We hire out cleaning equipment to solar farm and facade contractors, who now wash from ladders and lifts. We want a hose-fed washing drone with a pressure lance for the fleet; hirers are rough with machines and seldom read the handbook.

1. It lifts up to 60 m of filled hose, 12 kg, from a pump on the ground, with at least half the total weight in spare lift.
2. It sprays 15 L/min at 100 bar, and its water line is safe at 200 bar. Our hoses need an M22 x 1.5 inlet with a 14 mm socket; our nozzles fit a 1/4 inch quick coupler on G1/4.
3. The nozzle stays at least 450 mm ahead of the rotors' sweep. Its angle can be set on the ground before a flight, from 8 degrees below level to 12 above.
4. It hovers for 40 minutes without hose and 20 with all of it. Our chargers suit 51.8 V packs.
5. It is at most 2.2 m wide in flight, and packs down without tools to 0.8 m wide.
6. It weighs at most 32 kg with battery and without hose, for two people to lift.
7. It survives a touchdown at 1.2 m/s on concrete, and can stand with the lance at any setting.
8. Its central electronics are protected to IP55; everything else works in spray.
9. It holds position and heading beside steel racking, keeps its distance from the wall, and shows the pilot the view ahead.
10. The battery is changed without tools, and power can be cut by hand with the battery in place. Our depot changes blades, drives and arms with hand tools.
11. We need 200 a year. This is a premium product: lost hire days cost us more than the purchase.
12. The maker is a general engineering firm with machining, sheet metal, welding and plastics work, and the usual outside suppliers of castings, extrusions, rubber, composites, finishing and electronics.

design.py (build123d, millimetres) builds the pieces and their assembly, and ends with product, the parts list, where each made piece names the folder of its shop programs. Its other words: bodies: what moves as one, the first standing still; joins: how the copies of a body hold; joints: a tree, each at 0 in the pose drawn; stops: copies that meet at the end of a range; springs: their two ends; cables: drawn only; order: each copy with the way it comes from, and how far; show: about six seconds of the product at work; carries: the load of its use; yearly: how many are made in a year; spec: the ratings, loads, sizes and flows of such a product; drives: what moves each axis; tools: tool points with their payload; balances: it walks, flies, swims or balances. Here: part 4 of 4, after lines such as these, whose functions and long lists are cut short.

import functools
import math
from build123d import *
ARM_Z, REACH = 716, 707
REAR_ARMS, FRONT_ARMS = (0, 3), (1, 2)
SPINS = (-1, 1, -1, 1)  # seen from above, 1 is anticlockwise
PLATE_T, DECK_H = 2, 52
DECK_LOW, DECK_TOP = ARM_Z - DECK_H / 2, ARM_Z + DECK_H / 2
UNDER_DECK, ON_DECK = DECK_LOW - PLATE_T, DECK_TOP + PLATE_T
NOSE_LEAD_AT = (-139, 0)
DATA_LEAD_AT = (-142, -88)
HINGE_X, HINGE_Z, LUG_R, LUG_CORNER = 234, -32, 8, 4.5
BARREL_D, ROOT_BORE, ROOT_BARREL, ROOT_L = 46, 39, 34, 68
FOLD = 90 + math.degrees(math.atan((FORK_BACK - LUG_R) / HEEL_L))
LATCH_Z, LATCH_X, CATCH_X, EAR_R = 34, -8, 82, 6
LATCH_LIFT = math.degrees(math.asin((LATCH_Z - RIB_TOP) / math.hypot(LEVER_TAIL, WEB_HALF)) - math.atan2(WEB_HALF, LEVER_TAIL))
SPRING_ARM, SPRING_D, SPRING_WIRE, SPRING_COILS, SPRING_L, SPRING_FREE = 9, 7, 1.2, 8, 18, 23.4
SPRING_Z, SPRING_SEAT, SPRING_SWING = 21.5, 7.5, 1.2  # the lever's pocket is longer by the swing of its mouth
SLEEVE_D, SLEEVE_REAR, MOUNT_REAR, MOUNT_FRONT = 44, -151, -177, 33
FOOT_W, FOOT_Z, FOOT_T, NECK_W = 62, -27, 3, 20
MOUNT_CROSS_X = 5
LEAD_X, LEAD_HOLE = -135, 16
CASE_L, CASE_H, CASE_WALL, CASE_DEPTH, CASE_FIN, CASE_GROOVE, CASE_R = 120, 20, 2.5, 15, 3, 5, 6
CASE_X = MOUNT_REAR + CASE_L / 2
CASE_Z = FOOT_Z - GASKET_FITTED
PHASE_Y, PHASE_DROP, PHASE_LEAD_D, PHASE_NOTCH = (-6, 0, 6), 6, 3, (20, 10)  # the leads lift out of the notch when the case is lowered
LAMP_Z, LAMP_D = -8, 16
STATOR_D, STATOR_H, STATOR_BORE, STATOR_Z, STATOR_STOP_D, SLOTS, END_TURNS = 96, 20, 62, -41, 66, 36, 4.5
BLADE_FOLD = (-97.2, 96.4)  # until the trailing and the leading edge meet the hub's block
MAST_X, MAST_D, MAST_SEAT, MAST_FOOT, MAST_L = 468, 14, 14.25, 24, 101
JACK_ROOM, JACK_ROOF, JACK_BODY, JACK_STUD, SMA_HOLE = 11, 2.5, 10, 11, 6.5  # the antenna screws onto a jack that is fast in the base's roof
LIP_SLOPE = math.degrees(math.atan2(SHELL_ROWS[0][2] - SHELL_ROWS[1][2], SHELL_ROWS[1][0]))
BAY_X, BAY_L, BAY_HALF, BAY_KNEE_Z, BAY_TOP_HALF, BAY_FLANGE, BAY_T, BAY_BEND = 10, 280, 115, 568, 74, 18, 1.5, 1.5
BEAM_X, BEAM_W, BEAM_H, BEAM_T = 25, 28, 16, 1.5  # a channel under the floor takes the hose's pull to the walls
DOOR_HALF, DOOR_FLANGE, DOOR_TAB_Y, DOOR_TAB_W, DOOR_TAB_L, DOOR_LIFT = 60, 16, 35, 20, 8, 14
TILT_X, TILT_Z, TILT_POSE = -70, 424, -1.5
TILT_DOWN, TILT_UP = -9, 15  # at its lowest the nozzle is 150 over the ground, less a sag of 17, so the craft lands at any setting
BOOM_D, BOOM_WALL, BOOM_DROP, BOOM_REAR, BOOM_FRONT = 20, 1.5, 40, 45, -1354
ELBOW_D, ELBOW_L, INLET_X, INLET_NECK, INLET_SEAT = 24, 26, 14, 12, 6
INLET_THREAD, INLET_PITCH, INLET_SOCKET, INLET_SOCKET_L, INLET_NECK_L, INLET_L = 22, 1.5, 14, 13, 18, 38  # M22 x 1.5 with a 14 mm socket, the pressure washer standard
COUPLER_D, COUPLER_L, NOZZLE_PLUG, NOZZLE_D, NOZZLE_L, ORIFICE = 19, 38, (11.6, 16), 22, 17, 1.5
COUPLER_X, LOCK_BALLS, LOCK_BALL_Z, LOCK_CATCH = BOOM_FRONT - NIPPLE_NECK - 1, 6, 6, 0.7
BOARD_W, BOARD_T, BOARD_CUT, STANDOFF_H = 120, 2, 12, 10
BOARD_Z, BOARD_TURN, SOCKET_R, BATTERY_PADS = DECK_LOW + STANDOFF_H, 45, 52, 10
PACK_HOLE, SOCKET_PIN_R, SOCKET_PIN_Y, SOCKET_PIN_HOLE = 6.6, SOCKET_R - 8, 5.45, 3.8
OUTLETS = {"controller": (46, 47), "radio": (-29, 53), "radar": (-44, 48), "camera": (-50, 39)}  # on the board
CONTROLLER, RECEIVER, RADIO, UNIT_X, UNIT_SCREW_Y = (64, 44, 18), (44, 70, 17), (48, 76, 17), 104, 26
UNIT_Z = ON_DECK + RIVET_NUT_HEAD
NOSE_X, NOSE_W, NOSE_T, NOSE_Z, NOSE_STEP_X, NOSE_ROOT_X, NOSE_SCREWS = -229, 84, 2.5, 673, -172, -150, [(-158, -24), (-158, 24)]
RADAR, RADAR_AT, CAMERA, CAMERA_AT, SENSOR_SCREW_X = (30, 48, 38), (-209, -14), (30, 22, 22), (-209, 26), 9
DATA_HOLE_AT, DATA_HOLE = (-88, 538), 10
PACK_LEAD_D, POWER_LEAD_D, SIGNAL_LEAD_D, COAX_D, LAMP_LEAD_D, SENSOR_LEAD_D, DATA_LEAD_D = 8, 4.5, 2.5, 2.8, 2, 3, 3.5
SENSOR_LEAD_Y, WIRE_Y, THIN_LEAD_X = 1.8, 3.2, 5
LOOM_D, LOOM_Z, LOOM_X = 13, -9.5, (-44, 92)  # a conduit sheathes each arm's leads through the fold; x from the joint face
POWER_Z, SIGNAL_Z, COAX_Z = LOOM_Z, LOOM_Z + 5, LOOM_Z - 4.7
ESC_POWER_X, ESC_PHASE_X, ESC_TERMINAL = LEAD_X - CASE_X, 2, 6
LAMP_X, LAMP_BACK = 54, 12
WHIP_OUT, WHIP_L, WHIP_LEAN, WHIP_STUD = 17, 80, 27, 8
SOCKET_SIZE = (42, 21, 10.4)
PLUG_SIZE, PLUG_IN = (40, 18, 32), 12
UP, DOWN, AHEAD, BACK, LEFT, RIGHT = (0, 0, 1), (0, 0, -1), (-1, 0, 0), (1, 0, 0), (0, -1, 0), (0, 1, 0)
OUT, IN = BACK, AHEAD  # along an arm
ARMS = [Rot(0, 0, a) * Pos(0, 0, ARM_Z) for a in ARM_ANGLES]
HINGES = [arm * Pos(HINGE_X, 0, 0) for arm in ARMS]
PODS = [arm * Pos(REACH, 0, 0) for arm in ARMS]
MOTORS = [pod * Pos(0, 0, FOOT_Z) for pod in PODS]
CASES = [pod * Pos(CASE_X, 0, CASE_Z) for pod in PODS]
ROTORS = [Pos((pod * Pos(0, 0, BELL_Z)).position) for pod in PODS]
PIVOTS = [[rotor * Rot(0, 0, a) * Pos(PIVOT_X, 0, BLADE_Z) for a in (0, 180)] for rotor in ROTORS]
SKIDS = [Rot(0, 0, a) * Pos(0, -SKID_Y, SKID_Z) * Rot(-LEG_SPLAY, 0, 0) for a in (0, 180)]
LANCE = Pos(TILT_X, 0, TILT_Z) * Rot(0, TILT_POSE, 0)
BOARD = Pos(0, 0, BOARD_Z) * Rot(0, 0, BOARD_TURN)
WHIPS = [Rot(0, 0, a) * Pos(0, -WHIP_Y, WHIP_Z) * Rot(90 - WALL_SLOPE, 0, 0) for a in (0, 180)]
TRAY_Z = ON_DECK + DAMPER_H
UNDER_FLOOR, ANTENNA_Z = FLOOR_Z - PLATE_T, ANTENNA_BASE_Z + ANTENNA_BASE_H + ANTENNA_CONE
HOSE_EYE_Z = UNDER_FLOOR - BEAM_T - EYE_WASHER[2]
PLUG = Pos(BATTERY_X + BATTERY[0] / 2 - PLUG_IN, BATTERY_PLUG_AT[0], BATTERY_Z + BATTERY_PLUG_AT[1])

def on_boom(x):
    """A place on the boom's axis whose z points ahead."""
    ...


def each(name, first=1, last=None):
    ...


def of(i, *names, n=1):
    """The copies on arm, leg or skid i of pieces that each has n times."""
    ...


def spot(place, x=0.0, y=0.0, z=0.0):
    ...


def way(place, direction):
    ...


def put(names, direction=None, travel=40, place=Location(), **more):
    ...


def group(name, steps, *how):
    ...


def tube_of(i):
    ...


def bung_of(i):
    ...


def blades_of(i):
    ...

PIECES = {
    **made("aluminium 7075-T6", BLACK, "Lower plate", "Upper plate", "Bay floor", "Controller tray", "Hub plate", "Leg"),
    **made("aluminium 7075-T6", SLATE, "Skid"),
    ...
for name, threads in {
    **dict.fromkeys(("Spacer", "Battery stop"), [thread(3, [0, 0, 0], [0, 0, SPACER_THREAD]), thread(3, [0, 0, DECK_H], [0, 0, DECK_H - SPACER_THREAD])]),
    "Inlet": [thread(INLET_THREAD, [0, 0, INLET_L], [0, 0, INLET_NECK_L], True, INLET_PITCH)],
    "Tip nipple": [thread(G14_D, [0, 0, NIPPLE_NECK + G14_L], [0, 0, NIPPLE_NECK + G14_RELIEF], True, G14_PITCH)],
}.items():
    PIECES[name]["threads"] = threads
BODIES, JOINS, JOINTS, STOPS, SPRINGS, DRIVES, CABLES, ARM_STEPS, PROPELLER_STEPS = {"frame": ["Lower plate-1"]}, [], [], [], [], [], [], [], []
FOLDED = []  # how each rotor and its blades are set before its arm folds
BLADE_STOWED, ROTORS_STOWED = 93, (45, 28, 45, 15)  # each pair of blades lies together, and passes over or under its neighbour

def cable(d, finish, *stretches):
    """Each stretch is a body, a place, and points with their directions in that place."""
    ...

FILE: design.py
def snake(start, end, bends, y, z, sway=12):
    """A lead that winds from side to side in an arm's tube; the 36 mm that this stores are drawn out when the arm folds."""
    step = (end - start) / (bends + 0.4)
    return [((start, y, z), OUT), *[((start + (k + 0.7) * step, y + sway * (-1) ** k, z), OUT) for k in range(bends)], ((end, y, z), OUT)]


def coil(start, end, turns, radius):
    """A lead that is coiled round the axis of an arm's tube, from below."""
    step, angles = (end - start) / (4 * turns), [k * math.pi / 2 for k in range(4 * turns + 1)]
    return [((start + k * step, radius * math.sin(a), -radius * math.cos(a)), (step / (radius * math.pi / 2), math.cos(a), math.sin(a))) for k, a in enumerate(angles)]


def through_fold(body, hinge, y, z):
    """The stretches of a lead in the conduit, on both sides of the joint."""
    return ("frame", hinge, [((x, y, z), OUT) for x in (LOOM_X[0], -20)]), (body, hinge, [((x, y, z), OUT) for x in (20, LOOM_X[1])])


# A rotor lifts 67 N at 2,130 rpm and 2.7 N m (hover), 97 N at 2,560 rpm and 3.9 N m (with 12 kg of hose), and 175 N at its top speed and 7 N m.
TOP_RPM, TOP_THRUST = 3480, 175

# Rails. Pack: 51.8 V (58.8 V full), 56 A in hover, 96 A with the whole hose, and for seconds 236 A, or 264 A when it sags to 46 V; through its fuse and the AS150U plug on two 16 mm2 leads to the power board.
#   The plug is the hard isolator: it goes in last and comes out first, from behind, with the door shut. The remote's motor-off button stops the drives through the flight controller, and the water is stopped at the ground pump.
#   Pack rail: each speed controller (150 A rating; at 46 V 35 A at rated torque, 66 A peak) by an XT90 socket and two 6 mm2 wires in its arm; three 12 AWG PTFE leads on to the stator.
#   Three converters of 1 A on the power board, each behind its own fuse: 5 V for the flight controller, and through it the RTK receiver; 12 V for the radio alone; 12 V for radar and camera, which hang in the spray.
#   Flight controller: a signal lead to each speed controller, whose lamp output feeds the pod's lamp; leads to receiver and radio, and by the spring pins to the pack's monitor.
#   The leads of radar and camera have four cores; the board takes the radar's data on to the flight controller's lead, and the camera's video to the radio's.
#   Coaxial leads: each satellite antenna's jack to the receiver, each whip to the radio. The motors are sensorless and have no brakes.
#   Each lead has a plug at the board, controller or lamp that passes the holes on its way, and the split bungs close round it afterwards; the small plugs are not drawn
#   Each arm's conduit is shrunk onto its leads in the root and slides in the tube, under the cross pin: it keeps them off the joint's edges, and pushes them back when the arm is raised.
for i, (arm, hinge, pod, case) in enumerate(zip(ARMS, HINGES, PODS, CASES)):
    n, body, rotor, latch, tube = i + 1, f"arm {i + 1}", f"rotor {i + 1}", f"latch {i + 1}", tube_of(i)
    (lever,), (root,), (knuckle,), (mount,), (base,), (hub,) = (of(i, name) for name in ("Latch lever", "Arm root", "Knuckle", "Motor mount", "Motor base", "Propeller hub"))
    (lever_pin, catch_pin), (lever_clip, catch_clip) = of(i, "Latch pin", n=2), of(i, "Latch clip", n=2)
    outer, inner, washers = of(i, "Bearing outer ring", n=2), of(i, "Bearing inner ring", n=2), of(i, "Thrust washer", n=4)
    BODIES[body] = [tube, catch_pin, catch_clip, *outer,
                    *of(i, "Knuckle", "Cross pin", "Motor mount", "Sleeve collar", "Controller case", "Case gasket", "Speed controller", "Pod cover", "Pod panel", "Lamp",
                        "Motor base", "Stator", "Outer spacer", "Circlip", "Case bung", "Mount cross pin", "Phase grommet"),
                    *of(i, "Hinge bush", "Knuckle bolt", "Knuckle nut", "Mount bolt", "Mount nut", n=2), *of(i, "Case screw", "Pod screw", "Motor screw", n=4)]
    BODIES[latch] = [lever]
    BODIES[rotor] = [*inner, *washers, *of(i, "Bell", "Flux ring", "Magnet ring", "Motor shaft", "Inner spacer", "Shaft cap", "Shaft screw", "Propeller hub", "Hub plate"),
                     *of(i, "Pivot sleeve", "Wave washer", "Blade bolt", "Blade nut", n=2), *of(i, "Hub screw", n=4)]
    JOINS += [[knuckle, tube, "clamp"], [mount, tube, "clamp"], [*of(i, "Sleeve collar"), tube, "press"], [*of(i, "Speed controller", "Controller case"), "glue"],
              [*of(i, "Pod panel", "Pod cover"), "glue"], [*of(i, "Lamp", "Pod cover"), "glue"], [*of(i, "Stator", "Motor base"), "glue"],
              [*of(i, "Flux ring", "Bell"), "glue"], [*of(i, "Magnet ring", "Flux ring"), "glue"], [f"Power socket-{n}", "Power board-1", "solder"],
              # Medium thread locker, here and on every other screw in a tapped hole; only those at the motor are listed, as glued
              [*of(i, "Shaft screw", "Motor shaft"), "glue"], *[[screw, *of(i, "Bell"), "glue"] for screw in of(i, "Hub screw", n=4)], *[[screw, base, "glue"] for screw in of(i, "Motor screw", n=4)],
              [*of(i, "Root seal"), root, "glue"], [bung_of(i), root, "press"],
              [*of(i, "Case bung"), mount, "press"], [*of(i, "Phase grommet", "Controller case"), "press"], [*of(i, "Cross pin"), knuckle, "press"], [*of(i, "Mount cross pin"), mount, "press"],
              *[[bush, knuckle, "press"] for bush in of(i, "Hinge bush", n=2)]]

    sweep = -BLADE_STOWED if spot(arm, 1)[1] > 0 else BLADE_STOWED
    FOLDED.append({rotor: ROTORS_STOWED[i], f"blade {n}a": sweep, f"blade {n}b": -sweep})
    JOINTS += [
        {"name": latch, "type": "hinge", "on": "frame", "moves": latch, "at": spot(hinge, LATCH_X, 0, LATCH_Z), "axis": way(arm, LEFT), "range": [0, round(LATCH_LIFT, 1)]},
        {"name": f"fold {n}", "type": "hinge", "on": "frame", "moves": body, "at": spot(hinge, 0, 0, HINGE_Z), "axis": way(arm, RIGHT), "range": [0, round(FOLD, 1)],
         "after": {**FOLDED[i], latch: round(LATCH_LIFT, 1)}, "holds_by": [lever, catch_pin]},
        {"name": rotor, "type": "hinge", "on": body, "moves": rotor, "at": spot(ROTORS[i]), "axis": UP}]
    STOPS += [{"joint": latch, "at": 0, "between": [lever, catch_pin]}, {"joint": latch, "at": round(LATCH_LIFT, 1), "between": [lever, root]},
              {"joint": f"fold {n}", "at": 0, "between": [knuckle, root]}, {"joint": f"fold {n}", "at": round(FOLD, 1), "between": [knuckle, root]}]
    SPRINGS.append({"copy": f"Latch spring-{n}", "from": ["frame", spot(hinge, LATCH_X - SPRING_ARM, 0, SPRING_Z)], "to": [latch, spot(hinge, LATCH_X - SPRING_ARM, 0, SPRING_Z + SPRING_L)]})
    DRIVES.append({"joint": rotor, "by": of(i, "Stator", "Magnet ring"), "rated": 4.6, "peak": 7, "speed": TOP_RPM * 6, "brake": False})
    for k, (copy, pivot) in enumerate(zip(blades_of(i), PIVOTS[i])):
        name, fold = f"blade {n}{'ab'[k]}", sorted(SPINS[i] * end for end in BLADE_FOLD)
        BODIES[name] = [copy]
        JOINTS.append({"name": name, "type": "hinge", "on": rotor, "moves": name, "at": spot(pivot), "axis": UP, "range": fold, "holds_by": [washers[2 * k + 1], copy]})
        STOPS += [{"joint": name, "at": end, "between": [copy, hub]} for end in fold]

    mast_steps = []
    if i in REAR_ARMS:
        m = REAR_ARMS.index(i)
        BODIES[body] += [*of(m, "Mast clamp", "Mast strap", "Coax sleeve", "Mast", "Antenna base", "Antenna jack", "Antenna nut", "Satellite antenna"), *of(m, "Mast screw", n=2)]
        JOINS += [[*of(m, "Mast clamp"), tube, "clamp"], [*of(m, "Mast", "Mast clamp"), "glue"], [*of(m, "Antenna base", "Mast"), "glue"], [*of(m, "Coax sleeve", "Mast clamp"), "press"]]
        mast_steps = [put(of(m, "Mast clamp"), UP), put(of(m, "Mast strap"), DOWN), put(of(m, "Mast screw", n=2), UP), put(of(m, "Coax sleeve"), UP),
                      put(of(m, "Mast"), UP), *group(f"mast head {m + 1}", [put(of(m, "Antenna base")), put(of(m, "Antenna jack"), DOWN, 55), put(of(m, "Antenna nut"), UP)], UP),
                      put(of(m, "Satellite antenna"), UP)]
    motor_steps = [
        put([base]), put([outer[0], inner[0]], DOWN, 50), put(of(i, "Outer spacer", "Inner spacer"), DOWN, 50), put([outer[1], inner[1]], DOWN), put(of(i, "Circlip"), DOWN), put(of(i, "Stator"), DOWN),
        *group(f"bell {n}", [put(of(i, "Bell")), put(of(i, "Flux ring"), UP), put(of(i, "Magnet ring"), UP), put(of(i, "Motor shaft"), DOWN, 60)], DOWN, 60),
        put(of(i, "Shaft cap"), UP), put(of(i, "Shaft screw"), UP)]
    drive_steps = [
        put([mount]), *group(f"motor {n}", motor_steps, DOWN), put(of(i, "Motor screw", n=4), UP, 60)]
    case_steps = [put(of(i, "Controller case")), put(of(i, "Speed controller"), UP), put(of(i, "Phase grommet"), UP), put(of(i, "Case gasket"), UP)]
    knuckle_steps = [put([knuckle]), put(of(i, "Hinge bush", n=2)[:1], LEFT, 30, arm), put(of(i, "Hinge bush", n=2)[1:], RIGHT, 30, arm), put([catch_pin], LEFT, 40, arm), put([catch_clip], OUT, 20, arm)]
    ARM_STEPS += [
        *group(f"whole arm {n}", [
            put([tube]), put(of(i, "Sleeve collar"), OUT, 210, arm), *group(f"drive {n}", drive_steps, OUT, 220, arm),
            put(of(i, "Mount cross pin"), LEFT, 60, arm), put(of(i, "Mount bolt", n=2), LEFT, 40, arm), put(of(i, "Mount nut", n=2), RIGHT, 30, arm),
            put(of(i, "Case bung"), DOWN, 20), *group(f"controller {n}", case_steps, DOWN), put(of(i, "Case screw", n=4), UP, 60),
            *group(f"hinge half {n}", knuckle_steps, IN, 90, arm), put(of(i, "Cross pin"), LEFT, 60, arm),
            put(of(i, "Knuckle bolt", n=2), LEFT, 40, arm), put(of(i, "Knuckle nut", n=2), RIGHT, 30, arm), *mast_steps,
            *group(f"pod {n}", [put(of(i, "Pod cover")), put(of(i, "Pod panel"), UP), put(of(i, "Lamp"), OUT, 30, arm)], UP, 90), put(of(i, "Pod screw", n=4), UP, 80)], OUT, 40, arm),
        put(of(i, "Hinge pin"), LEFT, 55, arm), put(of(i, "Hinge clip"), DOWN, 20), put(of(i, "Latch spring"), UP), put([lever], UP), put([lever_pin], LEFT, 30, arm), put([lever_clip], OUT, 10, arm)]
    PROPELLER_STEPS += [
        *group(f"propeller {n}", [put([hub]), put(washers[0::2], DOWN), put(of(i, "Pivot sleeve", n=2), DOWN), put(blades_of(i), DOWN), put(washers[1::2], DOWN), put(of(i, "Wave washer", n=2), DOWN),
                                  put(of(i, "Hub plate"), DOWN), put(of(i, "Blade bolt", n=2), UP), put(of(i, "Blade nut", n=2), DOWN)], DOWN), put(of(i, "Hub screw", n=4), DOWN)]

    # Leads of this arm. The root's bung holds them.
    drop, terminal, clear, bung_x = REACH + LEAD_X, CASE_Z - CASE_DEPTH + ESC_TERMINAL, HINGE_X + LOOM_X[1] + 8, HINGE_X - ROOT_L
    cable(LOOM_D, "black plastic", *through_fold(body, hinge, 0, LOOM_Z))  # corrugated nylon, bore 10
    for side, colour in ((-1, "red rubber"), (1, "black rubber")):  # plus on the socket's pin 2, minus on its pin 1
        y, close = side * WIRE_Y, side * POWER_LEAD_D / 2
        cable(POWER_LEAD_D, colour,
              ("frame", arm, [((SOCKET_R - 12 + SOCKET_SIZE[0], side * SOCKET_PIN_Y, POWER_Z), OUT), ((122, side * 16, POWER_Z), OUT), ((bung_x - 4, y, POWER_Z), OUT)]), *through_fold(body, hinge, close, POWER_Z),
              (body, arm, [*snake(clear, drop - 17, 5, close, POWER_Z + 2), ((drop, y, POWER_Z - 15), DOWN), ((drop, y, terminal), DOWN)]))
    sx, sy = (math.copysign(1, v) for v in spot(arm, 1)[:2])
    cable(SIGNAL_LEAD_D, "white rubber", ("frame", Location(), [((12 * sx, sy * CONTROLLER[1] / 2, TRAY_Z + 10), (0, sy, 0)), ((24 * sx, 66 * sy, DECK_TOP), DOWN)]),
          ("frame", arm, [((130, 0, SIGNAL_Z), OUT), ((bung_x + 2, 0, SIGNAL_Z), OUT)]), *through_fold(body, hinge, 0, LOOM_Z + 3.4),
          (body, arm, [*snake(clear, drop - 22, 5, 0, SIGNAL_Z + 2), ((drop - THIN_LEAD_X, 0, -16), DOWN), ((drop - THIN_LEAD_X, 0, terminal), DOWN)]))
    # The coil gives 90 mm, so that the pod is lifted off before its lamp is unplugged.
    cable(LAMP_LEAD_D, "grey rubber", (body, pod, [((LEAD_X + THIN_LEAD_X, 0, terminal), UP), ((LEAD_X + THIN_LEAD_X, 0, -21), UP), *coil(LEAD_X + 25, MOUNT_CROSS_X - 15, 2, 13),
                                                   ((MOUNT_FRONT - 10, 0, LAMP_Z), OUT), ((LAMP_X - LAMP_BACK, 0, LAMP_Z), OUT)]))
    for y, colour in zip(PHASE_Y, ("blue rubber", "orange rubber", "black rubber")):
        z, winding = CASE_Z - PHASE_DROP, FOOT_Z + STATOR_Z + STATOR_H + END_TURNS
        cable(PHASE_LEAD_D, colour, (body, pod, [((CASE_X + ESC_PHASE_X + 5, y, z), OUT), ((CASE_X + 31, y + 9, z), OUT), ((CASE_X + 55, y, z), OUT), ((-52, y, z), OUT), ((-42, y, winding), DOWN)]))
    if i in REAR_ARMS:
        # It runs past the mast and back; this bight rolls when the arm folds.
        cable(COAX_D, "black rubber", ("frame", Location(), [((UNIT_X - 10, sy * RECEIVER[1] / 2, ON_DECK + 10), (0, sy, 0)), ((UNIT_X - 12, sy * 64, DECK_TOP), (0, 0.3 * sy, -1))]),
              ("frame", arm, [((bung_x - 4, 0, COAX_Z), OUT)]), *through_fold(body, hinge, 0, LOOM_Z - 3.4),
              (body, arm, [((clear + 45, -13, 0), OUT), ((MAST_X - 30, -10, 9), OUT), ((MAST_X + 40, -10, 9), OUT), ((MAST_X + 50, 0, 9), RIGHT), ((MAST_X + 40, 10, 9), IN),
                           ((MAST_X + 10, 0, 9), IN), ((MAST_X, 0, 19), UP), ((MAST_X, 0, ANTENNA_Z - JACK_ROOF - JACK_BODY), UP)]))

HERE, CONTROLLER_Z = Location(), TRAY_Z + PLATE_T + 9
for side, colour in ((1, "red rubber"), (-1, "black rubber")):
    # The pack's leads are long enough to hang the plug outside the wall while the pack slides in.
    x, y, z = spot(PLUG, PLUG_SIZE[0] - 11, side * PACK_LEAD_D / 2, PLUG_SIZE[2] / 2)
    cable(PACK_LEAD_D, colour, ("frame", HERE, [((x, y, z), UP), ((x, y, 578), UP), ((x - 32, y, 610), AHEAD), ((80, y, 610), AHEAD), ((0, side * BATTERY_PADS, UNDER_DECK - 10), UP), ((0, side * BATTERY_PADS, BOARD_Z), UP)]))
    # The loop lets the shell be lifted off before the whips' leads are unscrewed.
    loop = [((-UNIT_X, RADIO[1] / 2, ON_DECK + 12), RIGHT), ((-66, 84, ON_DECK + 22), BACK), ((56, 84, ON_DECK + 22), BACK), ((76, 104, ON_DECK + 22), RIGHT), ((56, 124, ON_DECK + 22), AHEAD),
            ((24, 124, ON_DECK + 16), AHEAD), ((0, 146, ON_DECK + 5), RIGHT)]
    cable(COAX_D, "black rubber", ("frame", HERE, [((x, side * y, z), (u, side * v, w)) for (x, y, z), (u, v, w) in loop]), ("frame", WHIPS[(side + 1) // 2], [((0, 0, -WHIP_STUD), UP)]))
    cable(DATA_LEAD_D, "grey rubber", ("frame", HERE, [((side * CONTROLLER[0] / 2, 0, CONTROLLER_Z), (side, 0, 0)), ((side * (UNIT_X - (RECEIVER if side > 0 else RADIO)[0] / 2), 0, UNIT_Z + 13), (side, 0, 0))]))
OUTLET_AT = {name: spot(BOARD, x, y, BOARD_T) for name, (x, y) in OUTLETS.items()}
cable(4, "red rubber", ("frame", HERE, [(OUTLET_AT["controller"], UP), ((0, 68, ON_DECK + 4), UP), ((0, 52, CONTROLLER_Z), LEFT), ((0, CONTROLLER[1] / 2, CONTROLLER_Z), LEFT)]))
cable(3, "red rubber", ("frame", HERE, [(OUTLET_AT["radio"], UP), ((-74, 42, DECK_TOP - 16), (-0.4, 1, 0)), ((-88, 68, ON_DECK - 2), UP), ((-88, 54, ON_DECK + 12), LEFT), ((-88, RADIO[1] / 2, ON_DECK + 12), LEFT)]))
for name, (x, y), size, offset in (("radar", RADAR_AT, RADAR, SENSOR_LEAD_Y), ("camera", CAMERA_AT, CAMERA, -SENSOR_LEAD_Y)):
    cable(SENSOR_LEAD_D, "black rubber", ("frame", HERE, [(OUTLET_AT[name], UP), ((-100, offset, BOARD_Z + 26), AHEAD), ((NOSE_LEAD_AT[0], offset, DECK_LOW + 4), DOWN), ((NOSE_LEAD_AT[0], offset, UNDER_DECK - 6), DOWN),
                                              ((x + size[0] / 2, y, NOSE_Z - 14), AHEAD)]))
cable(DATA_LEAD_D, "#8a8d92 rubber", ("frame", HERE, [((0, -CONTROLLER[1] / 2, CONTROLLER_Z), LEFT), ((-6, -72, DECK_TOP), DOWN), ((-70, -80, DECK_LOW + 34), AHEAD), ((*DATA_LEAD_AT, DECK_LOW + 6), DOWN), ((*DATA_LEAD_AT, 650), DOWN),
                                            ((-158, DATA_HOLE_AT[0], DATA_HOLE_AT[1] + 18), DOWN), ((BAY_X - BAY_L / 2 - 10, *DATA_HOLE_AT), BACK)]))

BODIES["lance"] = [*of(0, "Tilt bolt", "Tilt washer", "Holder bolt", "Holder nut", n=3), *of(0, "Wing nut", "Lock washer", "Liner ring", n=2),
                   *of(0, "Lance holder", "Tilt nut", "Boom", "Boom collar", "Liner", "Elbow", "Inlet", "Tip nipple", "Tip sleeve", "Tip insert", "Tip screw", "Tip seal", "Quick coupler", "Nozzle")]
TILT_RANGE = [TILT_DOWN - TILT_POSE, TILT_UP - TILT_POSE]
JOINTS.append({"name": "lance tilt", "type": "hinge", "on": "frame", "moves": "lance", "at": [TILT_X, 0, TILT_Z], "axis": RIGHT, "range": TILT_RANGE,
               "holds_by": ["Lance cheek-2", "Lance holder-1"]})  # set by hand, before the rotors start
STOPS += [{"joint": "lance tilt", "at": end, "between": ["Tilt bolt-2", "Lance cheek-1"]} for end in TILT_RANGE]
RIM_SEALS = [*of(0, "Side seal", "End seal", n=2), *each("Corner seal", 1, 4)]
JOINS += [["Liner-1", "Elbow-1", "weld"], ["Inlet-1", "Elbow-1", "weld"], ["Liner-1", "Tip nipple-1", "weld"],  # TIG
          ["Boom-1", "Elbow-1", "glue"], ["Boom-1", "Tip nipple-1", "glue"], ["Lance holder-1", "Boom-1", "clamp"], ["Boom collar-1", "Boom-1", "clamp"],
          ["Nozzle-1", "Quick coupler-1", "snap"],  # a ball lock, freed by its sleeve
          ["Battery plug-1", "Battery-1", "press"],  # its sprung contacts hold it, and a hand pulls it
          ["Tip insert-1", "Tip sleeve-1", "press"],  # knurled, and melted in
          ["Flight controller-1", "Controller tray-1", "glue"],  # foam tape
          *[[nut, "Upper plate-1", "stake"] for nut in each("Rivet nut", 1, 4)],
          *[[strap, f"Leg-{k // 2 + 1}", "tie"] for k, strap in enumerate(each("Transport strap", 1, 8))],
          ["Data contact-1", "Bay front-1", "glue"], ["Battery pad-1", "Bay front-1", "glue"], ["Battery pad-2", "Bay door-1", "glue"], ["Warning label-1", "Bay door-1", "glue"],
          *[[bumper, tube, "press"] for bumper in each("Liner ring", 1, 2) for tube in ("Liner-1", "Boom-1")], *[[strip, "Lower plate-1", "glue"] for strip in RIM_SEALS],
          *[[end, f"Skid-{k // 2 + 1}", "press"] for k, end in enumerate(each("Skid end", 1, 4))],
          *[[nut, sheet, "press"] for nut, sheet in zip(each("Clinch nut", 1, 10), 3 * ["Left bay side-1"] + 3 * ["Right bay side-1"] + 4 * ["Bay front-1"])]]

FRAME_STEPS = [
    put(["Lower plate-1"]), put(["Sensor lead grommet-1", "Data lead grommet-1"], UP), put(each("Arm root", 1, 4), UP, 60),
    put(each("Root screw", 1, 16), DOWN),
    put(each("Spacer", 1, 8), UP), put(each("Spacer screw", 1, 8), DOWN), put(each("Shell block", 1, 4), UP), put(each("Block screw", 1, 8), DOWN),
    put(["Door block-1"], DOWN), put(each("Block screw", 9, 10), UP), put(each("Standoff", 1, 4), UP), put(each("Standoff screw", 1, 4), DOWN),
    *group("nose", [put(["Nose bracket-1"]), put(["Radar-1", "Camera-1"], DOWN), put(each("Sensor screw", 1, 4), UP)], DOWN), put(each("Nose screw", 1, 2), UP), put(each("Nose nut", 1, 2), DOWN),
    put(each("Leg socket", 1, 4), DOWN), put(each("Socket screw", 1, 8), UP)]
GEAR_STEPS = []
for k, (side, wall, outward) in enumerate((("left", "Left bay side-1", LEFT), ("right", "Right bay side-1", RIGHT))):
    skid, legs = SKIDS[k], of(k, "Leg", n=2)
    bolts, nuts = of(k, "Leg bolt", n=6), of(k, "Leg nut", n=6)
    FRAME_STEPS += [*group(f"{side} wall", [put([wall]), put(of(k, "Clinch nut", n=3), DOWN, 12), put([*of(k, "Battery rail"), *of(k, "Battery guide", n=2)], (0, -outward[1], 0)),
                                            put([*of(k, "Rail screw", n=3), *of(k, "Guide screw", n=4)], outward)], DOWN, 60),
                    put(of(k, "Bay screw", n=3), UP)]
    GEAR_STEPS += [put(legs, DOWN, 260, skid), put(bolts[2::3], LEFT, 33, skid), put(nuts[2::3], RIGHT, 7, skid),
                   *group(f"{side} skid", [put(of(k, "Skid")), put(of(k, "Tee", n=2)[:1], AHEAD, 240, skid), put(of(k, "Tee", n=2)[1:], BACK, 240, skid), put(bolts[0::3], LEFT, 40, skid), put(nuts[0::3], RIGHT, 20, skid),
                                           put(of(k, "Skid end", n=2)[:1], AHEAD, 70, skid), put(of(k, "Skid end", n=2)[1:], BACK, 70, skid)], DOWN, 40, skid),
                   put(bolts[1::3], LEFT, 40, skid), put(nuts[1::3], RIGHT, 20, skid)]
FRAME_STEPS += [
    *group("front", [put(["Bay front-1"]), put(each("Clinch nut", 7, 8), RIGHT, 20), put(each("Clinch nut", 9, 10), LEFT, 20), put(["Data contact-1"], BACK, 20), put(["Battery pad-1"], BACK),
                     put(["Battery stop-1"], BACK), put(["Stop screw-1"], AHEAD)], DOWN, 240),
    put(each("Bay screw", 7, 8), LEFT), put(each("Bay screw", 9, 10), RIGHT),
    *group("floor", [put(["Bay floor-1"]), put(each("Battery runner", 1, 2), UP), put(["Hose beam-1"], DOWN), put(each("Rail screw", 7, 12), DOWN), put(each("Lance cheek", 1, 2), DOWN), put(each("Cheek screw", 1, 4), DOWN, 70),
                     put(each("Floor nut", 7, 10), UP), put(["Hose eye washer-1"], DOWN), put(["Hose eye-1"], DOWN), put(["Hose eye nut-1"], UP),
                     put(each("Leg collar", 1, 4), UP), put(each("Collar screw", 1, 8), UP), put(each("Collar nut", 1, 8), DOWN)], DOWN),
    put([*each("Floor screw", 1, 6), *each("Beam screw", 1, 2)], UP), put([*each("Floor nut", 1, 6), *each("Beam nut", 1, 2)], DOWN)]
DECK_STEPS = [
    *group("board", [put(["Power board-1"]), put(each("Power socket", 1, 4), UP)], UP, 60), put(each("Standoff screw", 5, 8), UP, 60), put(["Battery lead grommet-1"], DOWN, 20),
    *group("deck", [put(["Upper plate-1"]), put(each("Rivet nut", 1, 4), UP), put(each("Damper", 1, 4), UP)], UP),
    put(each("Root screw", 17, 32), UP), put(each("Spacer screw", 9, 16), UP)]
# With the arms hung, their leads are plugged in through the hatch and the windows, and only then is the body closed.
CLOSING_STEPS = [
    *[{"put": [bung_of(i)], "path": [way(arm, (-48, 0, 0)), [0, 0, 60]]} for i, arm in enumerate(ARMS)],
    put(["RTK receiver-1", "Radio-1"], UP), put(each("Unit screw", 1, 4), UP), put(["Controller tray-1"], UP), put(["Flight controller-1"], UP),
    put(each("Root seal", 1, 4), UP, 70), put(RIM_SEALS, UP, 70),
    *group("hood", [put(["Shell-1"]), *[step for k, whip in enumerate(WHIPS) for step in (put(of(k, "Whip antenna"), UP, 20, whip), put(of(k, "Whip nut"), DOWN, 20, whip))]], UP, 110),
    *[put(of(k, "Shell screw", n=2), (0, s, math.tan(math.radians(LIP_SLOPE))), 20) for k, s in enumerate((1, -1))]]
LANCE_STEPS = [
    *group("whole lance", [
        put(["Elbow-1"]), put(["Inlet-1"], DOWN, 20, LANCE), put(["Liner-1"], AHEAD, 20, LANCE), put(["Liner ring-1"], AHEAD, 940, LANCE), put(["Liner ring-2"], AHEAD, 480, LANCE),
        put(["Tip nipple-1"], AHEAD, 20, LANCE), put(["Boom-1"], AHEAD, 1430, LANCE), put(["Lance holder-1"], AHEAD, 1430, LANCE),
        put(["Boom collar-1"], AHEAD, 850, LANCE), put(each("Holder bolt", 1, 3), LEFT), put(each("Holder nut", 1, 3), RIGHT),
        put(["Tip seal-1"], AHEAD, 20, LANCE), put(["Quick coupler-1"], AHEAD, 20, LANCE), *group("grip", [put(["Tip sleeve-1"]), put(["Tip insert-1"], DOWN, 20, LANCE)], AHEAD, 200, LANCE),
        put(["Tip screw-1"], DOWN, 20, LANCE), put(["Nozzle-1"], AHEAD, 20, LANCE)], DOWN, 50),
    put(each("Tilt bolt", 1, 3), LEFT), put(each("Tilt washer", 1, 3), RIGHT), put(each("Lock washer", 1, 2), RIGHT), put(["Tilt nut-1", *each("Wing nut", 1, 2)], RIGHT)]
BATTERY_STEPS = [
    put(each("Transport strap", 1, 8), in_place="wound"), put(["Battery-1"], BACK, 290),
    {"group": "door", "steps": [put(["Bay door-1"]), put(["Battery pad-2"], AHEAD), put(["Warning label-1"], BACK)]}, {"put": ["@door"], "path": [[0, 0, DOOR_TAB_L + 1], [60, 0, 0]]}, put(["Door screw-1"], BACK, 30),
    put(["Battery plug-1"], BACK, 40)]


def all_arms(joint, value):
    return {f"{joint} {i + 1}": value for i in range(len(ARMS))}


def rotors(turns):
    return {f"rotor {i + 1}": 360 * turns * spin for i, spin in enumerate(SPINS)}


STOWED = {name: value for setting in FOLDED for name, value in setting.items()}
product = {
    "name": "Solar panel cleaning drone",
    "yearly": 200,
    "pieces": PIECES,
    "bodies": BODIES,
    "joins": JOINS,
    "joints": JOINTS,
    "stops": STOPS,
    "springs": SPRINGS,
    "drives": DRIVES,
    "tools": [{"on": "Hose eye-1", "at": [BEAM_X, 0, HOSE_EYE_Z - 28], "payload_kg": 12}],  # 60 m of hose hangs from the eye; its free end is screwed to the inlet
    "balances": True,
    "cables": CABLES,
    "order": [*FRAME_STEPS, *GEAR_STEPS, *DECK_STEPS, *ARM_STEPS, *CLOSING_STEPS, *LANCE_STEPS, *PROPELLER_STEPS, *BATTERY_STEPS],
    "show": [
        {"move": {"lance tilt": 15}, "seconds": 0.5},
        {"move": {"lance tilt": -7}, "seconds": 0.6},
        {"move": rotors(5), "seconds": 2.2, "steady": True},
        {"move": {**{name: value + rotors(5).get(name, 0) for name, value in STOWED.items()}, **all_arms("latch", 11), "lance tilt": 0}, "seconds": 0.8},
        {"move": all_arms("fold", 90), "seconds": 1},
        {"move": all_arms("fold", 0), "seconds": 1},
        {"move": {**{name: rotors(5).get(name, 0) for name in STOWED}, **all_arms("latch", 0)}, "seconds": 0.7}],
    "carries": [{"on": ["Hose eye-1"], "newtons": 210}],
    "spec": {
        "grams": 24000,
        "volts": 51.8, "watts": 2900, "run_hours": 0.67,  # nine tenths of the pack last 43 minutes in hover, 39 with 10 m of hose and 32 with 30 m
        "ip": 55,  # the centre body and the potted and cased units; bay, arms and motors are open and drain
        "mates": [["Inlet-1", "M22x1.5"], ["Tip nipple-1", "G1/4"]],
        "loads": [{"in": "Liner-1", "bar": 200}, *[{"on": f"Motor mount-{i + 1}", "newtons": TOP_THRUST, "way": UP, "at": spot(motor)} for i, motor in enumerate(MOTORS)],
                  {"on": "Nozzle-1", "newtons": 35, "way": way(LANCE, BACK)}],
        "flows": [{"of": "water", "bar": 100, "in": spot(on_boom(BOOM_REAR + INLET_X), 4 - INLET_SEAT - INLET_L), "out": spot(on_boom(COUPLER_X - COUPLER_L), 0, 0, NOZZLE_L - 2), "bore": ORIFICE}]},
}
